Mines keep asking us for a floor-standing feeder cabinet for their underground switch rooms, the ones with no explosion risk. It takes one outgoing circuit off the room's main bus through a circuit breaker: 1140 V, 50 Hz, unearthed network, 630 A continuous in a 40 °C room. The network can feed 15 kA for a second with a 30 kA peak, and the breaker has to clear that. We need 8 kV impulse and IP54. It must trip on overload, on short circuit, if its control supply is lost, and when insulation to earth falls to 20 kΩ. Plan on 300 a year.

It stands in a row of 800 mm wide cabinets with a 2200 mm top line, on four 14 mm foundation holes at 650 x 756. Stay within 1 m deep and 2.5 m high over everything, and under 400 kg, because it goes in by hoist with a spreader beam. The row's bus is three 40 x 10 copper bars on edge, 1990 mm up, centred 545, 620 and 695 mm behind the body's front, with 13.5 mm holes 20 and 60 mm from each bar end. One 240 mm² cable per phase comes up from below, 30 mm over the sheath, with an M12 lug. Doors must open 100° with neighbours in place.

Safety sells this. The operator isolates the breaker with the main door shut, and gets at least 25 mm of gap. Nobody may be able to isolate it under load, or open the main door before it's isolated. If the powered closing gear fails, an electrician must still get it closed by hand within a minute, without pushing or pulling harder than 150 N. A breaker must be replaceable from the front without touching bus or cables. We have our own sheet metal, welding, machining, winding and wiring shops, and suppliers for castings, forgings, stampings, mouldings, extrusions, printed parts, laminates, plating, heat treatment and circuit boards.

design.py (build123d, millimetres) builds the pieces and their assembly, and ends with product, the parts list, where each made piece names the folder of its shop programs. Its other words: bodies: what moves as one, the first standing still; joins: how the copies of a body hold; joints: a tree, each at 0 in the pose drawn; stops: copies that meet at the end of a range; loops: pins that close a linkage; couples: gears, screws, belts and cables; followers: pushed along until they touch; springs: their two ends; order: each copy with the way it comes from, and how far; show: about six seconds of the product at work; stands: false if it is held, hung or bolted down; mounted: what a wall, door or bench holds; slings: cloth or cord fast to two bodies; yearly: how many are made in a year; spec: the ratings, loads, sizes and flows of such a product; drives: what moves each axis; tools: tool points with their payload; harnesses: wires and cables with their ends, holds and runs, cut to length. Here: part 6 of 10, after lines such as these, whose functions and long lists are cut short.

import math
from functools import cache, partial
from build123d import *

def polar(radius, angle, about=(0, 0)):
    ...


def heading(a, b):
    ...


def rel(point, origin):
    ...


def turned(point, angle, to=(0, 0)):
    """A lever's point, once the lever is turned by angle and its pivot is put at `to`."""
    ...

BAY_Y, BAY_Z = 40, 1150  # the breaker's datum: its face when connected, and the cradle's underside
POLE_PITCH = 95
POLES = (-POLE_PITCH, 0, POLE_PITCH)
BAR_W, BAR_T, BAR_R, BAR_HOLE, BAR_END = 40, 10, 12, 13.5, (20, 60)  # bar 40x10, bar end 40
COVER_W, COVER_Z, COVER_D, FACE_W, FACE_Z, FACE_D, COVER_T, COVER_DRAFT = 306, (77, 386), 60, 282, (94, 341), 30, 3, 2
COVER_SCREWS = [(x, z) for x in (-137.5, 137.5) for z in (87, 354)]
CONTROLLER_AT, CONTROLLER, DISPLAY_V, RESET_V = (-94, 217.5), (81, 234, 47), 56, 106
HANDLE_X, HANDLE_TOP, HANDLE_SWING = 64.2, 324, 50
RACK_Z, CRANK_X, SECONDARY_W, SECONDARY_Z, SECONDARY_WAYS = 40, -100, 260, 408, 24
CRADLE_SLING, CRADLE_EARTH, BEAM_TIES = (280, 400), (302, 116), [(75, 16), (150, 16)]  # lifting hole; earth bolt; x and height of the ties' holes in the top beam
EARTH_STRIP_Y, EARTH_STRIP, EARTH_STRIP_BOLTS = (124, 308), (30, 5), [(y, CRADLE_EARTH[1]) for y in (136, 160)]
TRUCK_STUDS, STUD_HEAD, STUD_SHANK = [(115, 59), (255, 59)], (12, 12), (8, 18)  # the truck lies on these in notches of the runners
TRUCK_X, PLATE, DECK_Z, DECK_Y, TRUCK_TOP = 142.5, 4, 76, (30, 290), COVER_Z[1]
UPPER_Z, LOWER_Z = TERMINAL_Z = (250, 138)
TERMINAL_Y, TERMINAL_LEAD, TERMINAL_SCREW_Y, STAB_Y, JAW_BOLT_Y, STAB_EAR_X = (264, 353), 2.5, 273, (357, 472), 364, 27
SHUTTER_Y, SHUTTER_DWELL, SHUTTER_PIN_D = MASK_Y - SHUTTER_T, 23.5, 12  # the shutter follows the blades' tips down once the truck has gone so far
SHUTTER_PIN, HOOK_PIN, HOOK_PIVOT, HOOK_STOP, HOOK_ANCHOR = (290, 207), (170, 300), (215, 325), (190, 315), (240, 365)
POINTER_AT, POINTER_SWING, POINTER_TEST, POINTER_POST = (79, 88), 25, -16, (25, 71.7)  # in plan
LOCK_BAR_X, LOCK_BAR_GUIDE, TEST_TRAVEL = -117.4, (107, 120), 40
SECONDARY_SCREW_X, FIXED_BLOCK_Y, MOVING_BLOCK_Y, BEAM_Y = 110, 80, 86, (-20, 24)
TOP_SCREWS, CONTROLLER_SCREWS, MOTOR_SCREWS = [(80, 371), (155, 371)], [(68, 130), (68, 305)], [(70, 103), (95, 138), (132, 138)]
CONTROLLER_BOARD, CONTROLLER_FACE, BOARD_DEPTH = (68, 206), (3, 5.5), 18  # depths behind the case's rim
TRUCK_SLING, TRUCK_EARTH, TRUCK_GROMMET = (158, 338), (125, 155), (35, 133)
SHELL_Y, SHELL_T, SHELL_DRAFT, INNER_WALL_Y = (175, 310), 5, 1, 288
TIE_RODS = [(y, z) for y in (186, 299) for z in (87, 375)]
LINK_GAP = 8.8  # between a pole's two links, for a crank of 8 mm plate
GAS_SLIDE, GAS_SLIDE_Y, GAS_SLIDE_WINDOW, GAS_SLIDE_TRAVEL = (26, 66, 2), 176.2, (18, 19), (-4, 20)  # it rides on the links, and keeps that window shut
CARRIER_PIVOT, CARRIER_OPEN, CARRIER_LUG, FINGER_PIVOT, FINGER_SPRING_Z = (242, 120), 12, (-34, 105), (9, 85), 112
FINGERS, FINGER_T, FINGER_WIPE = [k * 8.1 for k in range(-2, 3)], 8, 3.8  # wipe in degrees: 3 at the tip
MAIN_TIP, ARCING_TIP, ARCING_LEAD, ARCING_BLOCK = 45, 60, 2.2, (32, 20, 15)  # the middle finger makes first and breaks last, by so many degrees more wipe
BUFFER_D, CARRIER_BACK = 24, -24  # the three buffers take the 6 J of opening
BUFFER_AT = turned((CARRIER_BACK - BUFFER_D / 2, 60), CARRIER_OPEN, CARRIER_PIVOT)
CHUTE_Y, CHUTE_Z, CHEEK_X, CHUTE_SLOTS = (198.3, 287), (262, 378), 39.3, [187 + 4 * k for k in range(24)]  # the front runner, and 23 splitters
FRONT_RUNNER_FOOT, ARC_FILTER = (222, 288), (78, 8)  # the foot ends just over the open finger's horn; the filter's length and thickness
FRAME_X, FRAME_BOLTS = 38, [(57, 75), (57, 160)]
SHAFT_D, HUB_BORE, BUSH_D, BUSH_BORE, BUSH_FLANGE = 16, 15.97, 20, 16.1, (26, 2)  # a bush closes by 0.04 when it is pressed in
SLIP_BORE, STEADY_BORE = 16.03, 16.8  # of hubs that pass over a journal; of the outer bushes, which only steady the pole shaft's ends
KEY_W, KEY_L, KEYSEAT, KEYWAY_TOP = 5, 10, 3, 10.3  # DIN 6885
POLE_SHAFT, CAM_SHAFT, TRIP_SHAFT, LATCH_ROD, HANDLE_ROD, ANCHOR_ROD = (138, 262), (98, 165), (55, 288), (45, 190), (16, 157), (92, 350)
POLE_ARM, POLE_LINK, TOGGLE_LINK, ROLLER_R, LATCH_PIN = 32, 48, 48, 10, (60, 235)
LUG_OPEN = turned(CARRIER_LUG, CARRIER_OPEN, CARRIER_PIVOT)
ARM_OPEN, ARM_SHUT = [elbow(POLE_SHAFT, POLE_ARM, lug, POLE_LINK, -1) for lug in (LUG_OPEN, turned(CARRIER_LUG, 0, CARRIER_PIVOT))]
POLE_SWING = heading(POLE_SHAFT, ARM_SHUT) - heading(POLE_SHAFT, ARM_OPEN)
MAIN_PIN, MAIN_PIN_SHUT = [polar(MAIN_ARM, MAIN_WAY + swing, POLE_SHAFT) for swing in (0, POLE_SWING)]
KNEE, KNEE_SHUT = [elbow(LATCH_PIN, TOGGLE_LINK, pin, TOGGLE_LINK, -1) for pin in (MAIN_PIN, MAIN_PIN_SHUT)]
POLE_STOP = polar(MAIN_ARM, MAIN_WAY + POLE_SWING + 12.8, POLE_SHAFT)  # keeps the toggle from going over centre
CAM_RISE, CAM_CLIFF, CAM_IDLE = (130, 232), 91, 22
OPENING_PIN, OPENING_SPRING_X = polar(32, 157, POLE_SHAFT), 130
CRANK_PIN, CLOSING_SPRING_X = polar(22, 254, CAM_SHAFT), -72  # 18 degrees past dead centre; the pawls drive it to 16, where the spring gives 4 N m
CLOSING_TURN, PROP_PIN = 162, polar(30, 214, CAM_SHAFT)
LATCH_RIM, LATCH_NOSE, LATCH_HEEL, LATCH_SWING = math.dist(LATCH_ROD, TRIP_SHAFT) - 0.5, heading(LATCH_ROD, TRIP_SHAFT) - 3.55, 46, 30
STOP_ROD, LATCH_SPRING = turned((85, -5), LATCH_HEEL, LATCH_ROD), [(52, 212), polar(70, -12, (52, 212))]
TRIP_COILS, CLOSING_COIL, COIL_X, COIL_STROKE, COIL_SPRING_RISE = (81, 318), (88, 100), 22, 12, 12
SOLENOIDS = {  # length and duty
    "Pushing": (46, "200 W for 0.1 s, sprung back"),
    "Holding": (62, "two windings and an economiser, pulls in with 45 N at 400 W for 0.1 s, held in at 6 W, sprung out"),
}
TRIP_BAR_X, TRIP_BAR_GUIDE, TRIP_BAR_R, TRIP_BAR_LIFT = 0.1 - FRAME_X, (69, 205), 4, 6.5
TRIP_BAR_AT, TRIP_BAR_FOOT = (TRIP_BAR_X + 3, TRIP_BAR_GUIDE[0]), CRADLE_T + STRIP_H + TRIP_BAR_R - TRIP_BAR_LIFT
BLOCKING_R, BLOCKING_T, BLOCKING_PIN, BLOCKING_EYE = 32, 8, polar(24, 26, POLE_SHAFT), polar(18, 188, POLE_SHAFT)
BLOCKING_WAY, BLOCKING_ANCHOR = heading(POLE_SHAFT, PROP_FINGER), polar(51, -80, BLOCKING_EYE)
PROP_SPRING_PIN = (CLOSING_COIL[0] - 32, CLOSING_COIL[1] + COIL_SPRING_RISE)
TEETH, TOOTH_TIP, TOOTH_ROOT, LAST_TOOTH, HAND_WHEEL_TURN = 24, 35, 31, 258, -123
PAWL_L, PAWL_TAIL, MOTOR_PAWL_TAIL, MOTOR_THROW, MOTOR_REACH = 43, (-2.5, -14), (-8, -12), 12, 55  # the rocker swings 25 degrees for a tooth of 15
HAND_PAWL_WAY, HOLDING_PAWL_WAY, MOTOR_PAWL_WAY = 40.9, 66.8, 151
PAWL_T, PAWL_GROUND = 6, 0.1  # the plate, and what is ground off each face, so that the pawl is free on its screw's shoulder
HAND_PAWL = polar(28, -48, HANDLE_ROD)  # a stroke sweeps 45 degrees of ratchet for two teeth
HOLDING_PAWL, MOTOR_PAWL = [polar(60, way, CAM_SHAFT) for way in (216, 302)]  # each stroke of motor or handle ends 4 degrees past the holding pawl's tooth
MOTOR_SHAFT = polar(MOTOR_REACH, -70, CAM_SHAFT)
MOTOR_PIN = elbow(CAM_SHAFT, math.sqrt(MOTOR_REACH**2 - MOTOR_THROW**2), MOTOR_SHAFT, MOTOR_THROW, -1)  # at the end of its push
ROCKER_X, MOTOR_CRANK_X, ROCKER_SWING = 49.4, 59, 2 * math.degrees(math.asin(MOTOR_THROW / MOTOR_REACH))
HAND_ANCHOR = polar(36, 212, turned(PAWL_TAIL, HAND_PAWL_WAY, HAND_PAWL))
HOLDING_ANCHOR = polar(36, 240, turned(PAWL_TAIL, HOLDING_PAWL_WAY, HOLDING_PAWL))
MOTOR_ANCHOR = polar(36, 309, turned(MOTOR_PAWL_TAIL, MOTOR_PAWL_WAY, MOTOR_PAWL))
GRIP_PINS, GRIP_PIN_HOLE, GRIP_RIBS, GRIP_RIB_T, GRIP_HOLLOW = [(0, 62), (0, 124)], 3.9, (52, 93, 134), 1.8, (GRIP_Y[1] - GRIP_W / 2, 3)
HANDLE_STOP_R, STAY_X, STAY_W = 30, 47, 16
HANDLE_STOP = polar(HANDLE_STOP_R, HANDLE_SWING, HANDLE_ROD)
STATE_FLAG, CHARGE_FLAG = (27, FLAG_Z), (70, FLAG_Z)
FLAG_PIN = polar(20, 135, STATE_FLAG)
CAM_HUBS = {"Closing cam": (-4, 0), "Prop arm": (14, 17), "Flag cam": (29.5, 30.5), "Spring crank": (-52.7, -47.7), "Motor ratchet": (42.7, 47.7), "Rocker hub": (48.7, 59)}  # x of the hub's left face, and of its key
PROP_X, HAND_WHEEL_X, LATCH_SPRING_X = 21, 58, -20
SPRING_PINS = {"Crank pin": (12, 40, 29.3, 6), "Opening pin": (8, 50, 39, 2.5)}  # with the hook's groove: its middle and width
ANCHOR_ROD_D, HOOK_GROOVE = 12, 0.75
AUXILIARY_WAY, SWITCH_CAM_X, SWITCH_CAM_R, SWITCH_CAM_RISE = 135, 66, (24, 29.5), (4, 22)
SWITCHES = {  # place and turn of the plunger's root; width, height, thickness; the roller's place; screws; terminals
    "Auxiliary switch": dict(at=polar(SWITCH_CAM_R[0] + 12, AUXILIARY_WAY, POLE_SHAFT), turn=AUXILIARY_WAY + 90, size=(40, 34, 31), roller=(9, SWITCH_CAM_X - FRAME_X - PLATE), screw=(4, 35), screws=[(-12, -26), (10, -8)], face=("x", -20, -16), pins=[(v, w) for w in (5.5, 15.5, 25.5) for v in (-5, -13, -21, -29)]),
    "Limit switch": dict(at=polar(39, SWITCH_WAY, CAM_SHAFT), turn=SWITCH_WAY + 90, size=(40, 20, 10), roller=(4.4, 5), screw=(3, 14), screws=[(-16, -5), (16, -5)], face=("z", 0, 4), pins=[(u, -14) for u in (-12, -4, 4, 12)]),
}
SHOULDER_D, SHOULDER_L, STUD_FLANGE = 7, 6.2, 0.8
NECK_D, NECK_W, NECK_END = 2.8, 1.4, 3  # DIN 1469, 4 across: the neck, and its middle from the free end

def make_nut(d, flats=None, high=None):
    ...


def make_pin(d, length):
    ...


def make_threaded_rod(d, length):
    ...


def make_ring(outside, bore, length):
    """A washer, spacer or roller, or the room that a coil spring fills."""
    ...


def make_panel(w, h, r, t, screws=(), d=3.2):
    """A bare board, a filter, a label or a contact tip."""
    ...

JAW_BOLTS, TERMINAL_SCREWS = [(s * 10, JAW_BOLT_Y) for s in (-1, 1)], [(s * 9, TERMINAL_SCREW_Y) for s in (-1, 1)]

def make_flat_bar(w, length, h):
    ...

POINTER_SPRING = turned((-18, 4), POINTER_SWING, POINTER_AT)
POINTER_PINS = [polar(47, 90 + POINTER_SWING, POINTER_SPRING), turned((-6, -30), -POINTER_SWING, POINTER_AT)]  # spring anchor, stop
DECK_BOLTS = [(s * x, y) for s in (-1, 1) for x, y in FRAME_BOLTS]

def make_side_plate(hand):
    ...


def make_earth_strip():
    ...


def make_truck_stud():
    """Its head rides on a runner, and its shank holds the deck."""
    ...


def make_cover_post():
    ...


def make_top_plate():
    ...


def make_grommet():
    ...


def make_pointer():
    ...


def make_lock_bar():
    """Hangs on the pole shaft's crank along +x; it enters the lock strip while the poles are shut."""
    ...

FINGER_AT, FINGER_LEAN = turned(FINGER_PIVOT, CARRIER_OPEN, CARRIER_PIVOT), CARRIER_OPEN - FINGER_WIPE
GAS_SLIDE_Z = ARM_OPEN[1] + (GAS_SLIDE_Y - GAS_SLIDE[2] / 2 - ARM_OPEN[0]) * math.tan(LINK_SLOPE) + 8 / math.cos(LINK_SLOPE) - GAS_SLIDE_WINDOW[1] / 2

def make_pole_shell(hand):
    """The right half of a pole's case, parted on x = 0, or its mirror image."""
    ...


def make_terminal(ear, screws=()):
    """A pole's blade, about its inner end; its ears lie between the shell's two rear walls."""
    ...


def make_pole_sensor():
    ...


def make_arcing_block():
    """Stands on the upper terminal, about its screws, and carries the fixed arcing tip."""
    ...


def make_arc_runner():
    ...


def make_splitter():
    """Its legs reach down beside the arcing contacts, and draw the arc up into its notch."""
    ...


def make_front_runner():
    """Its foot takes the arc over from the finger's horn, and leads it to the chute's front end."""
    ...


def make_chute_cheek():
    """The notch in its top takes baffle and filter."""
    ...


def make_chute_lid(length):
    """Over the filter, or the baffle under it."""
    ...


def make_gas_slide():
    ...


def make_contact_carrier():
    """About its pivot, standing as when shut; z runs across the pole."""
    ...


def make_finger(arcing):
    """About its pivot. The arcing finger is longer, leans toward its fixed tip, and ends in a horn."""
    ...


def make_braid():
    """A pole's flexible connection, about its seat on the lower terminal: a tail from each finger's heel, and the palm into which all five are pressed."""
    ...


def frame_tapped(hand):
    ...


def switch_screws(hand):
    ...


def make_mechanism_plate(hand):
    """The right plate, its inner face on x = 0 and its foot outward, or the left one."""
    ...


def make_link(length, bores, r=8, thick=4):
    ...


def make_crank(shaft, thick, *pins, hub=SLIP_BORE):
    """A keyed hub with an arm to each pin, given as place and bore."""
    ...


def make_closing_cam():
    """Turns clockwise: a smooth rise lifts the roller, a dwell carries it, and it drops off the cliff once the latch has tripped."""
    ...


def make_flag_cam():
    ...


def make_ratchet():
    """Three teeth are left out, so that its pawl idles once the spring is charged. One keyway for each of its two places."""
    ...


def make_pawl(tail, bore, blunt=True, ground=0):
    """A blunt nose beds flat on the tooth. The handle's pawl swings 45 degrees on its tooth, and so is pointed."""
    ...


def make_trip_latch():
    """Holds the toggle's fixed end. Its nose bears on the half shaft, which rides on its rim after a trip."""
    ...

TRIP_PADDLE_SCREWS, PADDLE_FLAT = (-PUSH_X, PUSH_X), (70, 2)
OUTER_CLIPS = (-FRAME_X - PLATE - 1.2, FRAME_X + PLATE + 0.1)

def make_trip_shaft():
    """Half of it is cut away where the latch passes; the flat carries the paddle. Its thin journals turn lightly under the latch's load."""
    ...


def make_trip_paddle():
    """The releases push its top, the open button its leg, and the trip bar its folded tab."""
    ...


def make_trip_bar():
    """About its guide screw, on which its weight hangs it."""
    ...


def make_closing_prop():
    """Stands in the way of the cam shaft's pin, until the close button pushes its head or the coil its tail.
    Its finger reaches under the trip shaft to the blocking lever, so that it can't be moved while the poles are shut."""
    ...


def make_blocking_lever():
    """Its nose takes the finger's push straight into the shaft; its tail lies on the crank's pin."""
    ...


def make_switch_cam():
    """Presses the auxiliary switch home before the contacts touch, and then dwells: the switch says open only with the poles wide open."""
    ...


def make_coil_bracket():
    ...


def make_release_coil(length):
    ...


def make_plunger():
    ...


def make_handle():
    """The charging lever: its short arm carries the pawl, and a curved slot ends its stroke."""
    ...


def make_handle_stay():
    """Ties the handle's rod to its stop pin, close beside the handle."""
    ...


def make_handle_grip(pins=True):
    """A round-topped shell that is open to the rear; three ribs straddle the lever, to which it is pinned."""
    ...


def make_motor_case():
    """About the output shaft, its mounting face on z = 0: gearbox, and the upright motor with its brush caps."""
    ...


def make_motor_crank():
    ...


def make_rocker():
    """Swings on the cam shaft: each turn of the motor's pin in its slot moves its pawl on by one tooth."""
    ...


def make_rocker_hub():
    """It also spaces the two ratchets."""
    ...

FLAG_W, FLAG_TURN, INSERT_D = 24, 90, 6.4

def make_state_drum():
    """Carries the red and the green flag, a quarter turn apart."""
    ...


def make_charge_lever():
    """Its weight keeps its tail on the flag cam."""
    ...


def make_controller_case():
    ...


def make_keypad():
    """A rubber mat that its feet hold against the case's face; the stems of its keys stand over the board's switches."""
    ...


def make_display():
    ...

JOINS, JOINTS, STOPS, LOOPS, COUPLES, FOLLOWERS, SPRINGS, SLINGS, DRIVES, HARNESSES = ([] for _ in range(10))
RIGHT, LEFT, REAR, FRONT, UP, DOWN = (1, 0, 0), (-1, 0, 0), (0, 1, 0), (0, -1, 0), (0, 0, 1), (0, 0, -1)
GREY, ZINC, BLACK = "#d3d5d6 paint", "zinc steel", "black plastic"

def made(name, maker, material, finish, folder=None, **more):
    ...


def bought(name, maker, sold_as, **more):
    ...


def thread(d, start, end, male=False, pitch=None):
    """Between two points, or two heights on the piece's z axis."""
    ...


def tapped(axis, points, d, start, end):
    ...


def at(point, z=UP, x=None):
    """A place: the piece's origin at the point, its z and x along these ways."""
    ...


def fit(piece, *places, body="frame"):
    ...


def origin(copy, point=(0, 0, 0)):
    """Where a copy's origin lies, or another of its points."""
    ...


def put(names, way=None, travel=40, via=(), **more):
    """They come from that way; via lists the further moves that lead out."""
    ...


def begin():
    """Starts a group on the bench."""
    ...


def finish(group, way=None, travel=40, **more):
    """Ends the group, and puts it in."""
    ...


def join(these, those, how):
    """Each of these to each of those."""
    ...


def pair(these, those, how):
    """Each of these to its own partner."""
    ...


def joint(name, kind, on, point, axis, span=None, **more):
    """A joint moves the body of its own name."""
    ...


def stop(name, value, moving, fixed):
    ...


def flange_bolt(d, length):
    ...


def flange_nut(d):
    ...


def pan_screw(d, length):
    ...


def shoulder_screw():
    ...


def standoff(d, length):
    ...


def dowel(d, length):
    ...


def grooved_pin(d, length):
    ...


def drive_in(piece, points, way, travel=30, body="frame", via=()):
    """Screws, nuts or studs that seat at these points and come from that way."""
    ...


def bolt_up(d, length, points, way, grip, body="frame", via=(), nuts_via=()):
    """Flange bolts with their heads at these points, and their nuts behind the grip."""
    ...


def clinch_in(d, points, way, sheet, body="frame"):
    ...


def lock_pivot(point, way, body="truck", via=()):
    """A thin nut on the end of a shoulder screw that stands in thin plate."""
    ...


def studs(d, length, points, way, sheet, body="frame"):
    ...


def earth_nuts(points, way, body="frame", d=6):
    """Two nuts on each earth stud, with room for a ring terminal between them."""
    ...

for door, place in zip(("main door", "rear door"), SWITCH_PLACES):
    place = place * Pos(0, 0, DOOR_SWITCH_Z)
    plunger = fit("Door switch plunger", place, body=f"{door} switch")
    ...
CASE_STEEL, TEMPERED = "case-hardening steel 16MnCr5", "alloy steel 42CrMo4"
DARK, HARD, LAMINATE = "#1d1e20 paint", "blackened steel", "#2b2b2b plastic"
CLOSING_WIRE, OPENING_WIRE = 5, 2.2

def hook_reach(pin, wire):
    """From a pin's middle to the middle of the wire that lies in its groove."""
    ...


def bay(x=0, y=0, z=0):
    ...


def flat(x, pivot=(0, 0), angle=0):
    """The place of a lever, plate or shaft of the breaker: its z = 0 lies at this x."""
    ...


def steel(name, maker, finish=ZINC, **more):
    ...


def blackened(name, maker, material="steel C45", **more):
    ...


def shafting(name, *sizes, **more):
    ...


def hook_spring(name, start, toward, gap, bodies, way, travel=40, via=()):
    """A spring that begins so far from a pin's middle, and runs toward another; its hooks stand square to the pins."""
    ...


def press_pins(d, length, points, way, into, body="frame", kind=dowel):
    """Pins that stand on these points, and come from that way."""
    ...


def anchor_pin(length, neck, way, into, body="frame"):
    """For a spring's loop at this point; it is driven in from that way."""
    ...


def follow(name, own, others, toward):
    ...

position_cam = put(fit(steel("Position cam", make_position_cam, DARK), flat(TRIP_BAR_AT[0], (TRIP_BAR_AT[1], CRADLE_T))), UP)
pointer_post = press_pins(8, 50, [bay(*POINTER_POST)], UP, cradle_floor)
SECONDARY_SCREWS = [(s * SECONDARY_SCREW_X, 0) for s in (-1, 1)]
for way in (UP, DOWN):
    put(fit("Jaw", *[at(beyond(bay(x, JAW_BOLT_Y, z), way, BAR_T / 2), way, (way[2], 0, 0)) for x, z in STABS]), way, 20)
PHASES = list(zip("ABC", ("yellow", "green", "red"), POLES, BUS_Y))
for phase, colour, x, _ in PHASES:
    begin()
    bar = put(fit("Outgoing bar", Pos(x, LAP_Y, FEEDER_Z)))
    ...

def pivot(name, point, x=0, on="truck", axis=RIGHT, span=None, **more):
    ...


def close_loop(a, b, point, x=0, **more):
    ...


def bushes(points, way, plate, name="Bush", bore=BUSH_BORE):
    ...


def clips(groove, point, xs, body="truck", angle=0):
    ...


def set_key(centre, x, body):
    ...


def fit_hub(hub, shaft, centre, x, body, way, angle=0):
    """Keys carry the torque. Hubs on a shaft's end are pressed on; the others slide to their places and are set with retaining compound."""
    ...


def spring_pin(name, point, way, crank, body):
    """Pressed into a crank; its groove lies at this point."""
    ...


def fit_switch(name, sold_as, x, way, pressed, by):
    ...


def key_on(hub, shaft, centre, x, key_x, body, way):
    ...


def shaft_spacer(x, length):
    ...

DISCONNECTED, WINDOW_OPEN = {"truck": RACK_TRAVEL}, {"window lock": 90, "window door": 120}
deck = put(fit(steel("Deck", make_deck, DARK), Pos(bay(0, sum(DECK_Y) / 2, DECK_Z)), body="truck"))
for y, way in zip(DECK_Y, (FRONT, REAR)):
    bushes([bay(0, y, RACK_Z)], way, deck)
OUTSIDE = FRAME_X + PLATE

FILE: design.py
for hand, name in ((-1, "left"), (1, "right")):
    steel(f"Mechanism plate {name}", partial(make_mechanism_plate, hand), threads=tapped("x", frame_tapped(hand), 5, 0, hand * PLATE) + tapped("x", *switch_screws(hand), 0, hand * PLATE))
begin()
left_plate = put(fit("Mechanism plate left", Pos(bay(-FRAME_X)), body="truck"))
bushes([bay(-FRAME_X, *p) for p in (POLE_SHAFT, CAM_SHAFT)], RIGHT, left_plate)
clinch_in(6, [bay(-x, y, DECK_Z + PLATE) for x, y in FRAME_BOLTS], UP, left_plate, "truck")
pole_stop = press_pins(8, 12, [bay(-OUTSIDE, *POLE_STOP)], RIGHT, left_plate, "truck")
anchor_pin(25, bay(LATCH_SPRING_X, *LATCH_SPRING[1]), RIGHT, left_plate, "truck")
HANDLE_CLIPS = (*OUTER_CLIPS, HANDLE_X - 1.1, HANDLE_X + 6.1)
LATCH_CLIPS = (*OUTER_CLIPS, -5.1, 4.1, PROP_X - 1.1, PROP_X + 6.1)
RODS = (("Stop rod", STOP_ROD, 46, OUTER_CLIPS), ("Latch rod", LATCH_ROD, 46, LATCH_CLIPS), ("Handle rod", HANDLE_ROD, 74, HANDLE_CLIPS))
rods = put([fit(shafting(name, 10, -46, end, grooves, 8), flat(0, point), body="truck")[0] for name, point, end, grooves in RODS], RIGHT)

trip_bar = put(fit(made("Trip bar", make_trip_bar, TEMPERED, ZINC), flat(TRIP_BAR_X, TRIP_BAR_GUIDE), body="trip bar"), RIGHT)
trip_bar_guide = drive_in(shoulder_screw(), [bay(-FRAME_X, *TRIP_BAR_GUIDE)], RIGHT, body="truck")
lock_pivot(bay(-OUTSIDE, *TRIP_BAR_GUIDE), LEFT)
joint("trip bar", "slide", "truck", bay(TRIP_BAR_AT[0], *TRIP_BAR_GUIDE), UP, (0, TRIP_BAR_LIFT + 1))
for value in (0, TRIP_BAR_LIFT + 1):
    stop("trip bar", value, trip_bar, trip_bar_guide)
follow("trip bar", trip_bar, position_cam, -1)

DRUM_X = 0.1 - FRAME_X
drum = put(fit(made("State drum", make_state_drum, "PA12", "#c81e1e plastic"), flat(DRUM_X, STATE_FLAG), body="state drum"), RIGHT)
bought("Insert M5", partial(make_ring, INSERT_D, 5, 8), "knurled heat-set threaded insert M5 x 8", material="brass", finish="brass", threads=[thread(5, 8, 0)])
join(drive_in("Insert M5", [bay(DRUM_X, *FLAG_PIN)], RIGHT, body="state drum"), drum, "press")  # melted in
drive_in(shoulder_screw(), [bay(-FRAME_X, *STATE_FLAG)], RIGHT, body="truck")
lock_pivot(bay(-OUTSIDE, *STATE_FLAG), LEFT)
made("Flag link", partial(make_link, math.dist(FLAG_PIN, MAIN_PIN), (SHOULDER_D + 0.2, 8.2), 6, 6), "acetal (POM)", "white plastic")
put(fit("Flag link", flat(DRUM_X + 8.1, FLAG_PIN, heading(FLAG_PIN, MAIN_PIN)), body="flag link"), RIGHT)
drive_in(shoulder_screw(), [bay(DRUM_X + 8, *FLAG_PIN)], RIGHT, body="state drum")

blackened("Closing cam", make_closing_cam, CASE_STEEL)
blackened("Prop arm", partial(make_crank, CAM_SHAFT, 6, (PROP_PIN, 7.98)))
blackened("Flag cam", make_flag_cam)
blackened("Spring crank", partial(make_crank, CAM_SHAFT, 10, (CRANK_PIN, SPRING_PINS["Crank pin"][0]), hub=HUB_BORE))
blackened("Ratchet", make_ratchet, CASE_STEEL)
begin()

cam_shaft = put(fit(shafting("Cam shaft", SHAFT_D, -54, 66, keys=[key for _, key in CAM_HUBS.values()]), flat(0, CAM_SHAFT), body="cam shaft"))
_, prop_arm = [key_on(hub, cam_shaft, CAM_SHAFT, *CAM_HUBS[hub], "cam shaft", RIGHT) for hub in ("Closing cam", "Prop arm")]
prop_pin = press_pins(8, 14, [bay(CAM_HUBS["Prop arm"][0], *PROP_PIN)], RIGHT, prop_arm, "cam shaft")
begin()
POLE_CLIPS = (-FRAME_X - 6.1, FRAME_X + 4.8)  # the mechanism alone locates pole shaft and anchor rod; their ends float in the side plates
pole_shaft = put(fit(shafting("Pole shaft", SHAFT_D, -151, 151, POLE_CLIPS, 12, (*POLES, SWITCH_CAM_X)), flat(0, POLE_SHAFT), body="pole shaft"))
crank = key_on(blackened("Middle crank", partial(make_crank, POLE_SHAFT, 8, (ARM_OPEN, 8.1), (MAIN_PIN, 7.98), (BLOCKING_PIN, 7.98))), pole_shaft, POLE_SHAFT, -4, 0, "pole shaft", RIGHT)
blocking_pin = press_pins(8, 32, [bay(-4, *BLOCKING_PIN)], RIGHT, crank, "pole shaft")
begin()
latch = put(fit(blackened("Trip latch", make_trip_latch), flat(-4, LATCH_ROD), body="trip latch"))
anchor_pin(25, bay(LATCH_SPRING_X, *LATCH_SPRING[0]), LEFT, latch, "trip latch")
blackened("Toggle link", partial(make_link, TOGGLE_LINK, (7.98, 8.1)))
links = put(fit("Toggle link", *[flat(x, LATCH_PIN, heading(LATCH_PIN, KNEE)) for x in (-8.2, 4.2)], body="front toggle"), REAR, 80)
press_pins(8, 16, [bay(-8, *LATCH_PIN)], RIGHT, links, "front toggle")
put(fit(blackened("Roller", partial(make_ring, 2 * ROLLER_R, 8.1, 8), CASE_STEEL), flat(-4, KNEE), body="rear toggle"), DOWN)
links = put(fit("Toggle link", *[flat(x, KNEE, heading(KNEE, MAIN_PIN)) for x in (-12.4, 8.4)], body="rear toggle"), REAR)
press_pins(8, 24, [bay(-12, *KNEE)], RIGHT, links, "rear toggle")
finish("toggle", FRONT)
main_pin = press_pins(8, 50, [bay(12.5, *MAIN_PIN)], LEFT, crank, "pole shaft")
finish("pole shaft", (0, *polar(1, 130)), 80)
finish("shafts", RIGHT, 240)
hook_spring("Latch spring", bay(LATCH_SPRING_X, *LATCH_SPRING[1]), bay(LATCH_SPRING_X, *LATCH_SPRING[0]), 2, ("truck", "trip latch"), DOWN, 8, [(0, 150, 0)])

begin()
put(fit(blackened("Trip shaft", make_trip_shaft, threads=tapped("x", [(0, z) for z in TRIP_PADDLE_SCREWS], 4, -4, 6)), flat(0, TRIP_SHAFT), body="trip shaft"))
paddle = drive_in(steel("Trip paddle", make_trip_paddle), [bay(0, TRIP_SHAFT[0] - 4, TRIP_SHAFT[1])], FRONT, body="trip shaft")
drive_in(pan_screw(4, 10), [bay(x, TRIP_SHAFT[0] - 6, TRIP_SHAFT[1]) for x in TRIP_PADDLE_SCREWS], FRONT, body="trip shaft")
finish("trip shaft", RIGHT, 100)
begin()
prop = put(fit(blackened("Closing prop", make_closing_prop), flat(PROP_X, LATCH_ROD), body="closing prop"))
anchor_pin(30, bay(0, *PROP_SPRING_PIN), LEFT, prop, "closing prop")
finish("closing prop", RIGHT)
flag_cam = key_on("Flag cam", cam_shaft, CAM_SHAFT, *CAM_HUBS["Flag cam"], "cam shaft", RIGHT)
BLOCKING_X = PROP_X - 0.9
shaft_spacer(KEY_L / 2, 15)
blocking_lever = put(fit(blackened("Blocking lever", make_blocking_lever), flat(BLOCKING_X, POLE_SHAFT), body="blocking lever"), RIGHT, 140)
shaft_spacer(BLOCKING_X + BLOCKING_T + 0.1, 7.5)

plungers = {}
bought("Coil nut", partial(make_nut, 12, 18, 6), "ISO4035 M12x1")
for (y, z), coils in ((TRIP_COILS, {"undervoltage release": -COIL_X, "shunt trip": COIL_X}), (CLOSING_COIL, {"closing coil": COIL_X})):
    begin()
    put(fit(steel("Coil bracket", make_coil_bracket), at(bay(0, y, z), FRONT), body="truck"))
    for name, x in coils.items():
        kind = "Holding" if name == "undervoltage release" else "Pushing"
        length, duty = SOLENOIDS[kind]
        sold_as, place = f"tubular solenoid actuator 30 x {length}, 220 V AC, {duty}, 30 N, stroke {COIL_STROKE}", at(bay(x, y + 3, z), FRONT)
        coil = fit(bought(f"{kind} solenoid", partial(make_release_coil, length), sold_as, material="steel and copper", finish=ZINC, grams=round(3.7 * length), threads=[thread(12, 0, 10, True, 1)]), place, body="truck")
        plungers[name] = fit(bought(f"{kind} plunger", make_plunger, sold_as, material="steel", finish="steel", grams=20), place, body=name)
        put(coil + plungers[name], REAR)
        drive_in("Coil nut", [bay(x, y, z)], FRONT, 40, "truck")
        joint(name, "slide", "truck", place.position, FRONT, (0, COIL_STROKE))
        DRIVES.append({"joint": name, "by": coil + plungers[name], "rated": 30, "peak": 45, "speed": 400, "brake": False})
    finish(f"{name} bracket", RIGHT, 100)

begin()
right_plate = put(fit("Mechanism plate right", Pos(bay(FRAME_X)), body="truck"))
bushes([bay(FRAME_X, *p) for p in (POLE_SHAFT, CAM_SHAFT)], LEFT, right_plate)
clinch_in(6, [bay(x, y, DECK_Z + PLATE) for x, y in FRAME_BOLTS], UP, right_plate, "truck")
charge_flag = put(fit(made("Charge flag", make_charge_lever, "PA12", "#e6c21e plastic"), flat(FRAME_X - 6.1, CHARGE_FLAG), body="charge flag"), LEFT)
drive_in(shoulder_screw(), [bay(FRAME_X, *CHARGE_FLAG)], LEFT, body="truck")
lock_pivot(bay(OUTSIDE, *CHARGE_FLAG), RIGHT)
blackened("Holding pawl", partial(make_pawl, PAWL_TAIL, SHOULDER_D, ground=PAWL_GROUND), CASE_STEEL)
holding_pawl = put(fit("Holding pawl", flat(OUTSIDE + 0.1, HOLDING_PAWL, HOLDING_PAWL_WAY), body="holding pawl"), RIGHT)
drive_in(shoulder_screw(), [bay(OUTSIDE, *HOLDING_PAWL)], RIGHT, body="truck")
lock_pivot(bay(FRAME_X, *HOLDING_PAWL), LEFT)
HOLDING_NECK, MOTOR_NECK, HAND_NECK = bay(OUTSIDE + 3.1, *HOLDING_ANCHOR), bay((OUTSIDE + ROCKER_X) / 2, *MOTOR_ANCHOR), bay(HANDLE_X - 3.9, *HAND_ANCHOR)
for length, neck in ((10, HOLDING_NECK), (10, MOTOR_NECK), (25, HAND_NECK)):
    anchor_pin(length, neck, RIGHT, right_plate, "truck")
handle_stop = press_pins(8, 32, [bay(FRAME_X, *HANDLE_STOP)], RIGHT, right_plate, "truck")
BLOCKING_NECK = bay(OUTSIDE - 20 + NECK_END, *BLOCKING_ANCHOR)
anchor_pin(20, BLOCKING_NECK, LEFT, right_plate, "truck")
finish("right mechanism plate", RIGHT, 150)
hook_spring("Blocking spring", BLOCKING_NECK, bay(BLOCKING_NECK[0], *BLOCKING_EYE), 2, ("truck", "blocking lever"), LEFT, 9, [(0, 0, -12), (0, 100, 0)])
clips(12, POLE_SHAFT, POLE_CLIPS, "pole shaft", -90)
clips(8, STOP_ROD, OUTER_CLIPS)
clips(8, LATCH_ROD, LATCH_CLIPS, angle=-20)
clips(8, HANDLE_ROD, OUTER_CLIPS)
join(put(fit(steel("Handle stay", make_handle_stay, HARD), flat(STAY_X, HANDLE_ROD, HANDLE_SWING), body="truck"), RIGHT), handle_stop, "press")
clips(8, HANDLE_ROD, HANDLE_CLIPS[2:3])
for spring, body, (y, z), way in (("Trip spring", "trip shaft", TRIP_COILS, UP), ("Return spring", "closing prop", CLOSING_COIL, DOWN)):
    hook_spring(spring, bay(0, y, z + COIL_SPRING_RISE), bay(0, 0, z + COIL_SPRING_RISE), 0, ("truck", body), way)

crank = key_on("Spring crank", cam_shaft, CAM_SHAFT, *CAM_HUBS["Spring crank"], "cam shaft", LEFT)
spring_pin("Crank pin", bay(CLOSING_SPRING_X, *CRANK_PIN), LEFT, crank, "cam shaft")
fit_switch("Limit switch", "snap-action limit switch with roller plunger, 1 NO + 1 NC, 250 V 10 A", -OUTSIDE - SWITCHES["Limit switch"]["size"][2], LEFT, 4.6, crank[0])
motor_ratchet = key_on("Ratchet", cam_shaft, CAM_SHAFT, *CAM_HUBS["Motor ratchet"], "cam shaft", RIGHT)
hook_spring("Return spring", HOLDING_NECK, bay(HOLDING_NECK[0], *turned(PAWL_TAIL, HOLDING_PAWL_WAY, HOLDING_PAWL)), 2, ("truck", "holding pawl"), RIGHT)
set_key(CAM_SHAFT, CAM_HUBS["Rocker hub"][1], "cam shaft")
begin()
put(fit(blackened("Rocker", make_rocker), flat(ROCKER_X, CAM_SHAFT), body="rocker"))
blackened("Motor pawl", partial(make_pawl, MOTOR_PAWL_TAIL, 5), CASE_STEEL, threads=[thread(5, 6, 0)])
motor_pawl = put(fit("Motor pawl", flat(ROCKER_X - 6.1, MOTOR_PAWL, MOTOR_PAWL_WAY), body="motor pawl"), LEFT)
drive_in(shoulder_screw(), [bay(ROCKER_X - 0.1, *MOTOR_PAWL)], RIGHT, body="motor pawl")
finish("rocker", RIGHT)
hook_spring("Pawl spring", MOTOR_NECK, bay(MOTOR_NECK[0], *turned(MOTOR_PAWL_TAIL, MOTOR_PAWL_WAY, MOTOR_PAWL)), 2, ("truck", "motor pawl"), RIGHT)
fit_hub(made("Rocker hub", make_rocker_hub, "bronze CuSn12", "bronze"), cam_shaft, CAM_SHAFT, CAM_HUBS["Rocker hub"][0], "cam shaft", RIGHT)
hand_ratchet = fit_hub("Ratchet", cam_shaft, CAM_SHAFT, HAND_WHEEL_X, "cam shaft", RIGHT, HAND_WHEEL_TURN)
begin()
handle = put(fit(blackened("Handle", make_handle, threads=tapped("z", [rel(HAND_PAWL, HANDLE_ROD)], 5, 0, 6)), flat(HANDLE_X, HANDLE_ROD), body="handle"))
grip = put(fit(made("Handle grip", make_handle_grip, "PA6-GF30", "#17181a plastic"), flat(HANDLE_X, HANDLE_ROD), body="handle"), FRONT)
for point, into in zip(GRIP_PINS, (handle + grip, grip)):
    press_pins(4, 24, [origin(grip[0], (*point, -9))], RIGHT, into, "handle")
blackened("Pawl", partial(make_pawl, PAWL_TAIL, SHOULDER_D, blunt=False, ground=PAWL_GROUND), CASE_STEEL)
hand_pawl = put(fit("Pawl", flat(HANDLE_X - 6.1, HAND_PAWL, HAND_PAWL_WAY), body="hand pawl"), LEFT)
drive_in(shoulder_screw(), [bay(HANDLE_X, *HAND_PAWL)], LEFT, body="handle")
finish("handle", RIGHT)
clips(8, HANDLE_ROD, HANDLE_CLIPS[3:])
hook_spring("Handle spring", HAND_NECK, bay(HAND_NECK[0], *turned(PAWL_TAIL, HAND_PAWL_WAY, HAND_PAWL)), 2, ("truck", "hand pawl"), RIGHT)

switch_cam = key_on(blackened("Switch cam", make_switch_cam), pole_shaft, POLE_SHAFT, SWITCH_CAM_X - 3, SWITCH_CAM_X, "pole shaft", RIGHT)
fit_switch("Auxiliary switch", "auxiliary switch with roller plunger, 3 NO + 3 NC, 400 V 6 A", OUTSIDE, RIGHT, 0, switch_cam[0])
blackened("Outer crank", partial(make_crank, POLE_SHAFT, 8, (ARM_OPEN, 8.1), (OPENING_PIN, SPRING_PINS["Opening pin"][0])))
for way in (LEFT, RIGHT):
    x = way[0] * POLE_PITCH
    crank = key_on("Outer crank", pole_shaft, POLE_SHAFT, x - 4, x, "pole shaft", way)
    spring_pin("Opening pin", bay(way[0] * OPENING_SPRING_X, *OPENING_PIN), way, crank, "pole shaft")
LOCK_BAR_WAY = heading(OPENING_PIN, LOCK_BAR_GUIDE)
put(fit(made("Lock bar", make_lock_bar, TEMPERED, ZINC), flat(LOCK_BAR_X, OPENING_PIN, LOCK_BAR_WAY), body="lock bar"), LEFT)
finish("mechanism", UP, 80)
drive_in(flange_bolt(6, 12), [bay(*p, DECK_Z - 3) for p in DECK_BOLTS], DOWN, 70, "truck")

POINTER_Z = DECK_Z - 3 - 25
POINTER_NECK = bay(*POINTER_PINS[0], POINTER_Z - 4)
anchor_pin(35, POINTER_NECK, DOWN, deck, "truck")
pointer_stop = press_pins(4, 32, [bay(*POINTER_PINS[1], DECK_Z)], DOWN, deck, "truck")
drive_in(standoff(5, 25), [bay(*POINTER_AT, DECK_Z - 3)], DOWN, 70, "truck")
drive_in(flange_bolt(5, 12), [bay(*POINTER_AT, DECK_Z)], UP, body="truck")
pointer = put(fit(made("Pointer", make_pointer, "acetal (POM)", "white plastic"), Pos(bay(*POINTER_AT, POINTER_Z - 6.1)) * Rot(0, 0, POINTER_SWING), body="pointer"), DOWN)
drive_in(shoulder_screw(), [bay(*POINTER_AT, POINTER_Z)], DOWN, 50, "truck")
hook_spring("Pointer spring", POINTER_NECK, bay(*POINTER_SPRING, POINTER_NECK[2] - BAY_Z), 2, ("truck", "pointer"), DOWN)
joint("pointer", "hinge", "truck", bay(*POINTER_AT, POINTER_Z - 3), DOWN, (0, 2 * POINTER_SWING))
stop("pointer", 2 * POINTER_SWING, pointer, pointer_stop)
follow("pointer", pointer, pointer_post, 1)

SHUT, RELEASED = {"pole shaft": POLE_SWING, "trip latch": 0}, {"closing coil": COIL_STROKE}
TRIPPED_FREE = {"shunt trip": COIL_STROKE, "trip latch": LATCH_SWING, "pole shaft": 0}
pivot("cam shaft", CAM_SHAFT, axis=LEFT, after=RELEASED | TRIPPED_FREE, holds_by=prop_pin + prop)
pivot("trip latch", LATCH_ROD, span=(0, LATCH_SWING), after={"shunt trip": COIL_STROKE, "pole shaft": 0})
stop("trip latch", 0, latch, rods)
pivot("pole shaft", POLE_SHAFT, span=(0, POLE_SWING), after={"cam shaft": CAM_IDLE, "trip latch": 0, "shunt trip": 0, "closing coil": 0})
stop("pole shaft", POLE_SWING, main_pin, pole_stop)
pivot("rear toggle", MAIN_PIN, on="pole shaft")
pivot("front toggle", LATCH_PIN, on="trip latch")
close_loop("front toggle", "rear toggle", KNEE)
pivot("state drum", STATE_FLAG, DRUM_X + 3)
pivot("flag link", FLAG_PIN, DRUM_X + 11, "state drum")
close_loop("flag link", "pole shaft", MAIN_PIN, DRUM_X + 11)
pivot("lock bar", OPENING_PIN, LOCK_BAR_X + 3, "pole shaft")
close_loop("lock bar", "truck", LOCK_BAR_GUIDE, LOCK_BAR_X + 3, type="slot", along=[0, *polar(1, LOCK_BAR_WAY)])
pivot("trip shaft", TRIP_SHAFT, span=(0, 28))
pivot("closing prop", LATCH_ROD, PROP_X + 3, axis=LEFT, span=(0, 9))
pivot("blocking lever", POLE_SHAFT, BLOCKING_X + BLOCKING_T / 2, span=(0, POLE_SWING + 1))
pivot("charge flag", CHARGE_FLAG, FRAME_X - 3, span=(-1, 18))
follow("charge flag", charge_flag, flag_cam, 1)
pivot("handle", HANDLE_ROD, HANDLE_X + 3, span=(0, HANDLE_SWING), after=WINDOW_OPEN, holds_by="hand")  # its spring lifts it back
for value in (0, HANDLE_SWING):
    stop("handle", value, handle, handle_stop)
pivot("hand pawl", HAND_PAWL, HANDLE_X - 3, "handle", span=(-55, 20))
follow("hand pawl", hand_pawl, hand_ratchet, -1)
pivot("holding pawl", HOLDING_PAWL, OUTSIDE + 3, span=(-4, 20))
follow("holding pawl", holding_pawl, motor_ratchet, -1)

# ---------------------------------------------------------------- breaker: three poles
TERMINAL_THREADS = tapped("z", [(x, y - TERMINAL_Y[0]) for x, y in TERMINAL_SCREWS], 5, BAR_T / 2, -BAR_T / 2)
made("Pole shell left", partial(make_pole_shell, -1), "BMC", LAMINATE)
made("Pole shell right", partial(make_pole_shell, 1), "BMC", LAMINATE)
made("Contact carrier", make_contact_carrier, "BMC", LAMINATE)
made("Contact finger", partial(make_finger, False), "copper ETP", "copper")
made("Arcing finger", partial(make_finger, True), "copper ETP", "copper")
made("Arcing tip", partial(make_panel, FINGER_T, BAR_T, 0, 3), "tungsten-copper contact", "steel")
made("Fixed arcing tip", partial(make_panel, 2 * FINGER_T, BAR_T, 0, 3), "tungsten-copper contact", "steel")
made("Arcing block", make_arcing_block, "copper ETP", "silver")
made("Finger tip", partial(make_panel, FINGER_T, BAR_T, 0, 3), "silver contact AgNi", "silver")
made("Fixed tip", partial(make_panel, BAR_W, BAR_T, 0, 3), "silver contact AgNi", "silver")
made("Upper terminal", partial(make_terminal, 11.3, TERMINAL_SCREWS), "copper ETP", "silver", threads=TERMINAL_THREADS)
made("Lower terminal", partial(make_terminal, 5), "copper ETP", "silver")
made("Pole link", partial(make_link, POLE_LINK, (7.98, 7.98)), "G10 laminate", "#b9c27a plastic")
made("Chute cheek", make_chute_cheek, "GPO-3 laminate", "#8f1d1d plastic")
made("Chute lid", partial(make_chute_lid, CHUTE_Y[1] - CHUTE_Y[0]), "GPO-3 laminate", "#8f1d1d plastic")
made("Chute baffle", partial(make_chute_lid, ARC_FILTER[0] - 3), "GPO-3 laminate", "#8f1d1d plastic")
bought("Arc filter", partial(make_panel, 84, ARC_FILTER[0], 0, ARC_FILTER[1]), f"pad of pressed stainless wire mesh 84 x {ARC_FILTER[0]} x {ARC_FILTER[1]}", material="stainless steel", finish="steel", grams=80)
made("Gas slide", make_gas_slide, "GPO-3 laminate", "#8f1d1d plastic")
made("Link filler", partial(make_flat_bar, POLE_LINK - 20, 16, LINK_GAP), "G10 laminate", "#b9c27a plastic")
steel("Front runner", make_front_runner)
steel("Splitter", make_splitter)
steel("Arc runner", make_arc_runner)
bought("Braid", make_braid, "flexible connector of five flat copper braids, 50 mm2 each, pressed into one palm", material="copper braid", finish="copper", grams=145)
bought("Buffer", partial(make_ring, BUFFER_D, 10, 55), f"polyurethane tube {BUFFER_D} x 10, 80 Shore A, 55 long", material="rubber PU", finish="black rubber", grams=25)
bought("Pole sensor", make_pole_sensor, "air-cored current sensor 630 A, for bar 40 x 10", material="PA6-GF30 V0", finish=BLACK, grams=25)
for phase, _, x, _ in PHASES:
    carrier_body, finger_body, arcing_body, link_body, slide_body = [f"{name} {phase}" for name in ("carrier", "fingers", "arcing finger", "links", "gas slide")]
    lean = (0, *polar(-1, CARRIER_OPEN))
    begin()
    shell = put(fit("Pole shell left", Pos(bay(x)), body="truck"))
    drive_in(dowel(10, 80), [bay(x - 40, *BUFFER_AT)], RIGHT, 90, "truck")
    buffer = drive_in("Buffer", [bay(x - 27.5, *BUFFER_AT)], RIGHT, 90, "truck")
    begin()
    begin()
    fingers, tips = [], []
    for u in FINGERS:
        finger, tip, rise, tilt, body = ("Contact finger", "Finger tip", MAIN_TIP, FINGER_LEAN, finger_body) if u else ("Arcing finger", "Arcing tip", ARCING_TIP, FINGER_LEAN - ARCING_LEAD, arcing_body)
        fingers += put(fit(finger, flat(x + u, FINGER_AT, FINGER_LEAN), body=body), RIGHT if fingers else None)
        tips += drive_in(tip, [bay(x + u, *turned((7, rise), tilt, FINGER_AT))], (0, *polar(1, tilt)), body=body)
    pair(tips, fingers, "braze")
    braid = put(fit("Braid", Pos(bay(x, TERMINAL_SCREW_Y, LOWER_Z + BAR_T / 2)), body=finger_body), DOWN)
    for body in (finger_body, arcing_body):
        SLINGS.append([*braid, body, "truck"])
    join(braid, fingers, "weld")
    for u in FINGERS:
        seat, toward = [bay(x + u, *turned((v, FINGER_SPRING_Z), CARRIER_OPEN, CARRIER_PIVOT)) for v in (-19, 0)]
        hook_spring("Contact spring", seat, toward, 0, (carrier_body, finger_body if u else arcing_body), lean)
    carrier = put(fit("Contact carrier", flat(x, CARRIER_PIVOT, CARRIER_OPEN), body=carrier_body), lean, 70)
    press_pins(6, 55, [bay(x - 27.5, *FINGER_AT)], RIGHT, carrier, carrier_body, grooved_pin)
    press_pins(10, 80, [bay(x - 40, *CARRIER_PIVOT)], RIGHT, carrier, carrier_body)
    begin()
    link_way = heading(LUG_OPEN, ARM_OPEN)
    filler = put(fit("Link filler", flat(x - LINK_GAP / 2, polar(POLE_LINK / 2, link_way, LUG_OPEN), link_way), body=link_body))
    links = [put(fit("Pole link", flat(x + u, LUG_OPEN, link_way), body=link_body), way)[0] for u, way in ((-LINK_GAP / 2 - 4, LEFT), (LINK_GAP / 2, RIGHT))]
    join(filler, links, "glue")
    finish(f"links {phase}", FRONT)
    press_pins(8, 16, [bay(x - 8, *LUG_OPEN)], RIGHT, links, link_body, grooved_pin)
    gas_slide = put(fit("Gas slide", at(bay(x, GAS_SLIDE_Y, GAS_SLIDE_Z), FRONT), body=slide_body), (0, *polar(1, link_way)), 60)
    join(braid, put(fit("Lower terminal", Pos(bay(x, TERMINAL_Y[0], LOWER_Z)), body="truck"), REAR), "weld")
    drive_in("Pole sensor", [bay(x, INNER_WALL_Y + SHELL_T + 5.6, LOWER_Z)], REAR, 70, "truck")
    finish(f"moving contact {phase}")
    begin()
    terminal = put(fit("Upper terminal", Pos(bay(x, TERMINAL_Y[0], UPPER_Z)), body="truck"))
    fixed_tip = drive_in("Fixed tip", [bay(x, TERMINAL_Y[0], UPPER_Z)], FRONT, body="truck")
    join(fixed_tip, terminal, "braze")
    begin()
    seat = put(fit("Arcing block", Pos(bay(x, TERMINAL_SCREW_Y, UPPER_Z + BAR_T / 2)), body="truck"))
    arcing_tip = drive_in("Fixed arcing tip", [bay(x, TERMINAL_Y[0], UPPER_Z + ARCING_TIP - MAIN_TIP)], FRONT, body="truck")
    join(arcing_tip, seat, "braze")
    finish(f"arcing contact {phase}", UP)
    put(fit("Arc runner", Pos(origin(seat[0], (0, 0, ARCING_BLOCK[2]))), body="truck"), UP)
    drive_in(flange_bolt(5, 25), [origin(seat[0], (u, 0, ARCING_BLOCK[2] + 2)) for u, _ in TERMINAL_SCREWS], UP, body="truck")
    begin()
    plates = put(fit("Front runner", Pos(bay(x, CHUTE_SLOTS[0])), body="truck") + fit("Splitter", *[Pos(bay(x, y)) for y in CHUTE_SLOTS[1:]], body="truck"))
    for u, way in ((-CHEEK_X - 3, LEFT), (CHEEK_X, RIGHT)):
        cheek = put(fit("Chute cheek", flat(x + u, (sum(CHUTE_Y) / 2, sum(CHUTE_Z) / 2)), body="truck"), way)
        join(plates, cheek, "glue")  # the tabs are sealed in with epoxy, so that no arc creeps behind the cheeks
    for piece, drop in (("Chute baffle", ARC_FILTER[1] + 2), ("Arc filter", ARC_FILTER[1]), ("Chute lid", 0)):
        put(fit(piece, Pos(bay(x, sum(CHUTE_Y) / 2, CHUTE_Z[1] - drop)), body="truck"), UP)
    finish(f"arc chute {phase}", UP, 70)
    finish(f"fixed contact {phase}", UP, 60)
    finish(f"contacts {phase}", RIGHT, 60)  # the chute straddles the arcing finger, so they are laid in together
    put(fit("Pole shell right", Pos(bay(x)), body="truck"), RIGHT, 60)
    finish(f"pole {phase}", REAR, 170)
    way = LEFT if x < 0 else RIGHT
    press_pins(8, 16, [bay(x - 8 * way[0], *ARM_OPEN)], way, links, link_body, grooved_pin)
    pivot(carrier_body, CARRIER_PIVOT, x)
    pivot(link_body, ARM_OPEN, x, "pole shaft")
    close_loop(link_body, carrier_body, LUG_OPEN, x)
    for body, k, wipe, fixed in ((finger_body, 1, FINGER_WIPE, fixed_tip), (arcing_body, 2, FINGER_WIPE + ARCING_LEAD, arcing_tip)):
        pivot(body, FINGER_AT, x, carrier_body, span=(0, wipe + 1))
        stop(body, 0, fingers[k:], carrier)
        follow(body, tips[k:], fixed, -1)
    joint(slide_body, "slide", "truck", origin(gas_slide[0]), UP, GAS_SLIDE_TRAVEL, holds_by="load")  # it lies on the links, which carry it up and down
    for value in GAS_SLIDE_TRAVEL:
        stop(slide_body, value, gas_slide, shell)
    FOLLOWERS.append({"joint": slide_body, "between": gas_slide + links[:1], "pushed": True})
stop("pole shaft", 0, carrier, buffer)  # all three carriers meet their buffers at once

# ---------------------------------------------------------------- breaker: side plates, motor, main springs and runners
shutter_pins, truck_studs = [], []
steel("Truck stud", make_truck_stud, DARK, threads=[thread(STUD_SHANK[0], -STUD_SHANK[1], -PLATE - 1, True)])
steel("Cover post", make_cover_post, DARK, threads=[thread(5, 0, -12)])

for hand, name in ((-1, "left"), (1, "right")):
    out, inward, face = (hand, 0, 0), (-hand, 0, 0), hand * (TRUCK_X + PLATE)
    begin()
    side = put(fit(steel(f"Side plate {name}", partial(make_side_plate, hand), DARK), flat(min(face, hand * TRUCK_X)), body="truck"))
    join(put(fit("Cover post", *[at(bay(x, FACE_D + COVER_T, z), FRONT) for x, z in COVER_SCREWS if x * hand > 0], body="truck"), inward), side, "weld")
    bushes([bay(hand * TRUCK_X, *POLE_SHAFT)], inward, side, "Steady bush", STEADY_BORE)
    shutter_pins += drive_in(steel("Shutter pin", partial(make_pin, SHUTTER_PIN_D, 24), DARK), [bay(hand * TRUCK_X, *SHUTTER_PIN)], out, body="truck")
    truck_studs += drive_in("Truck stud", [bay(face, *p) for p in TRUCK_STUDS], out, body="truck")
    join(shutter_pins[-1:] + truck_studs[-2:], side, "weld")
    if hand < 0:
        drive_in(standoff(5, 25), [bay(-TRUCK_X, *LOCK_BAR_GUIDE)], inward, body="truck")
        drive_in(flange_bolt(5, 12), [bay(face, *LOCK_BAR_GUIDE)], out, body="truck")
        put(fit(made("Earth strip", make_earth_strip, "copper ETP", "silver"), flat(face - EARTH_STRIP[1], (0, CRADLE_EARTH[1])), body="truck"), out)  # on a seat that is left bare
        bolt_up(6, 16, [bay(face - EARTH_STRIP[1], *p) for p in EARTH_STRIP_BOLTS], out, EARTH_STRIP[1] + PLATE, "truck")
    else:
        hook_lifter = press_pins(8, 28, [bay(TRUCK_X, *HOOK_PIN)], out, side, "truck")
        MOTOR = "spring charging gear motor 220 V AC 85 W, 120 rpm, 4 N m, with crank disc"
        bought("Motor case", make_motor_case, MOTOR, material="steel and copper", finish=ZINC, grams=1350, threads=tapped("z", [rel(p, MOTOR_SHAFT) for p in MOTOR_SCREWS], 6, 0, -12))
        bought("Motor crank", make_motor_crank, MOTOR, material="steel", finish="steel", grams=90)
        motor = put(fit("Motor case", flat(TRUCK_X, MOTOR_SHAFT), body="truck") + fit("Motor crank", flat(MOTOR_CRANK_X, MOTOR_SHAFT), body="charging motor"), inward)
        drive_in(flange_bolt(6, 12), [bay(face, *p) for p in MOTOR_SCREWS], out, body="truck")
    finish(f"side plate {name}", out, 120)
    for stud, along in zip(TRUCK_STUDS, (25, -25)):
        drive_in(flange_nut(STUD_SHANK[0]), [bay(hand * (TRUCK_X - 3), *stud)], inward, 12, "truck", [(0, along, 0), (0, 0, -60)])
drive_in(shoulder_screw(), [bay(LOCK_BAR_X - 0.1, *LOCK_BAR_GUIDE)], RIGHT, 20, "truck")
pivot("charging motor", MOTOR_SHAFT, TRUCK_X - 50, axis=LEFT)  # it pushes on the slow side of its slot, with 2.6 N m at most
DRIVES.append({"joint": "charging motor", "by": motor, "rated": 4, "peak": 8, "speed": 720, "brake": False})
pivot("rocker", CAM_SHAFT, ROCKER_X + 3)
close_loop("rocker", "charging motor", MOTOR_PIN, ROCKER_X + 3, type="slot", along=[0, *polar(1, heading(CAM_SHAFT, MOTOR_PIN))])
pivot("motor pawl", MOTOR_PAWL, ROCKER_X + 3, "rocker", span=(-3, 20))
follow("motor pawl", motor_pawl, motor_ratchet, -1)

drive_in(bought("Tie rod", partial(make_threaded_rod, 6, 310), "ROD M6x310"), [bay(155, *p) for p in TIE_RODS], RIGHT, 320, "truck")
for way in (LEFT, RIGHT):
    drive_in(flange_nut(6), [bay(way[0] * (TRUCK_X + PLATE), *p) for p in TIE_RODS], way, body="truck")
ANCHOR_HOOKS = [(CLOSING_SPRING_X, SPRING_PINS["Crank pin"][3])] + [(s * OPENING_SPRING_X, SPRING_PINS["Opening pin"][3]) for s in (-1, 1)]
put(fit(shafting("Anchor rod", ANCHOR_ROD_D, -150, 150, OUTER_CLIPS, 9, hooks=ANCHOR_HOOKS), flat(0, ANCHOR_ROD), body="truck"), RIGHT, 310)
clips(9, ANCHOR_ROD, OUTER_CLIPS)
hook_spring("Closing spring", bay(CLOSING_SPRING_X, *ANCHOR_ROD), bay(CLOSING_SPRING_X, *CRANK_PIN), -hook_reach(ANCHOR_ROD_D, CLOSING_WIRE), ("truck", "cam shaft"), FRONT, 120)
for x in (-OPENING_SPRING_X, OPENING_SPRING_X):
    hook_spring("Opening spring", bay(x, *ANCHOR_ROD), bay(x, *OPENING_PIN), -hook_reach(ANCHOR_ROD_D, OPENING_WIRE), ("truck", "pole shaft"), (0, *polar(1, heading(OPENING_PIN, ANCHOR_ROD) + 90)), 100)
steel("Top plate", make_top_plate, DARK)
begin()
top_plate = put(fit("Top plate", Pos(bay(z=TRUCK_TOP)), body="truck"))
for way in (LEFT, RIGHT):
    clinch_in(5, [bay(way[0] * (3 - TRUCK_X), *p) for p in TOP_SCREWS], way, top_plate, "truck")
truck_earth = studs(6, 16, [bay(*TRUCK_EARTH, TRUCK_TOP)], UP, top_plate, "truck")
earth_nuts([bay(*TRUCK_EARTH, TRUCK_TOP + STUD_FLANGE)], UP, "truck")
bought("Grommet", make_grommet, "open rubber grommet for a 25 hole in a 3 panel", material="rubber EPDM", finish="black rubber", grams=3)
join(drive_in("Grommet", [bay(*TRUCK_GROMMET, TRUCK_TOP)], UP, body="truck"), top_plate, "snap")
put(fit("Secondary plug", Pos(bay(0, MOVING_BLOCK_Y, SECONDARY_Z)), body="truck"), UP)
drive_in(flange_bolt(5, 16), [bay(x, MOVING_BLOCK_Y, TRUCK_TOP - 3) for x, _ in SECONDARY_SCREWS], DOWN, body="truck")
finish("top plate", UP)
for way in (LEFT, RIGHT):
    drive_in(flange_bolt(5, 12), [bay(way[0] * (TRUCK_X + PLATE), *p) for p in TOP_SCREWS], way, body="truck")


# ---------------------------------------------------------------- breaker: trip controller and cover
def on_controller(points, depth):
    return [bay(CONTROLLER_AT[0] + u, 1 + depth, CONTROLLER_AT[1] + v) for u, v in points]


def fit_controller(piece, depth, way=None, v=0):
    return put(fit(piece, at(*on_controller([(0, v)], depth), FRONT), body="truck"), way, 50)


begin()
case = fit_controller(made("Controller case", make_controller_case, "ABS V0", "#3a3d40 plastic"), 0)
display = fit_controller(bought("Display", make_display, "graphic LCD module 128 x 64, 3.3 V 0.2 W, with pin strip", material="glass", finish="#6f8f3a plastic", grams=22), CONTROLLER_FACE[1], REAR, DISPLAY_V)
join(display, case, "glue")
fit_controller(made("Keypad", make_keypad, "silicone", "#55595d plastic"), 0, REAR)
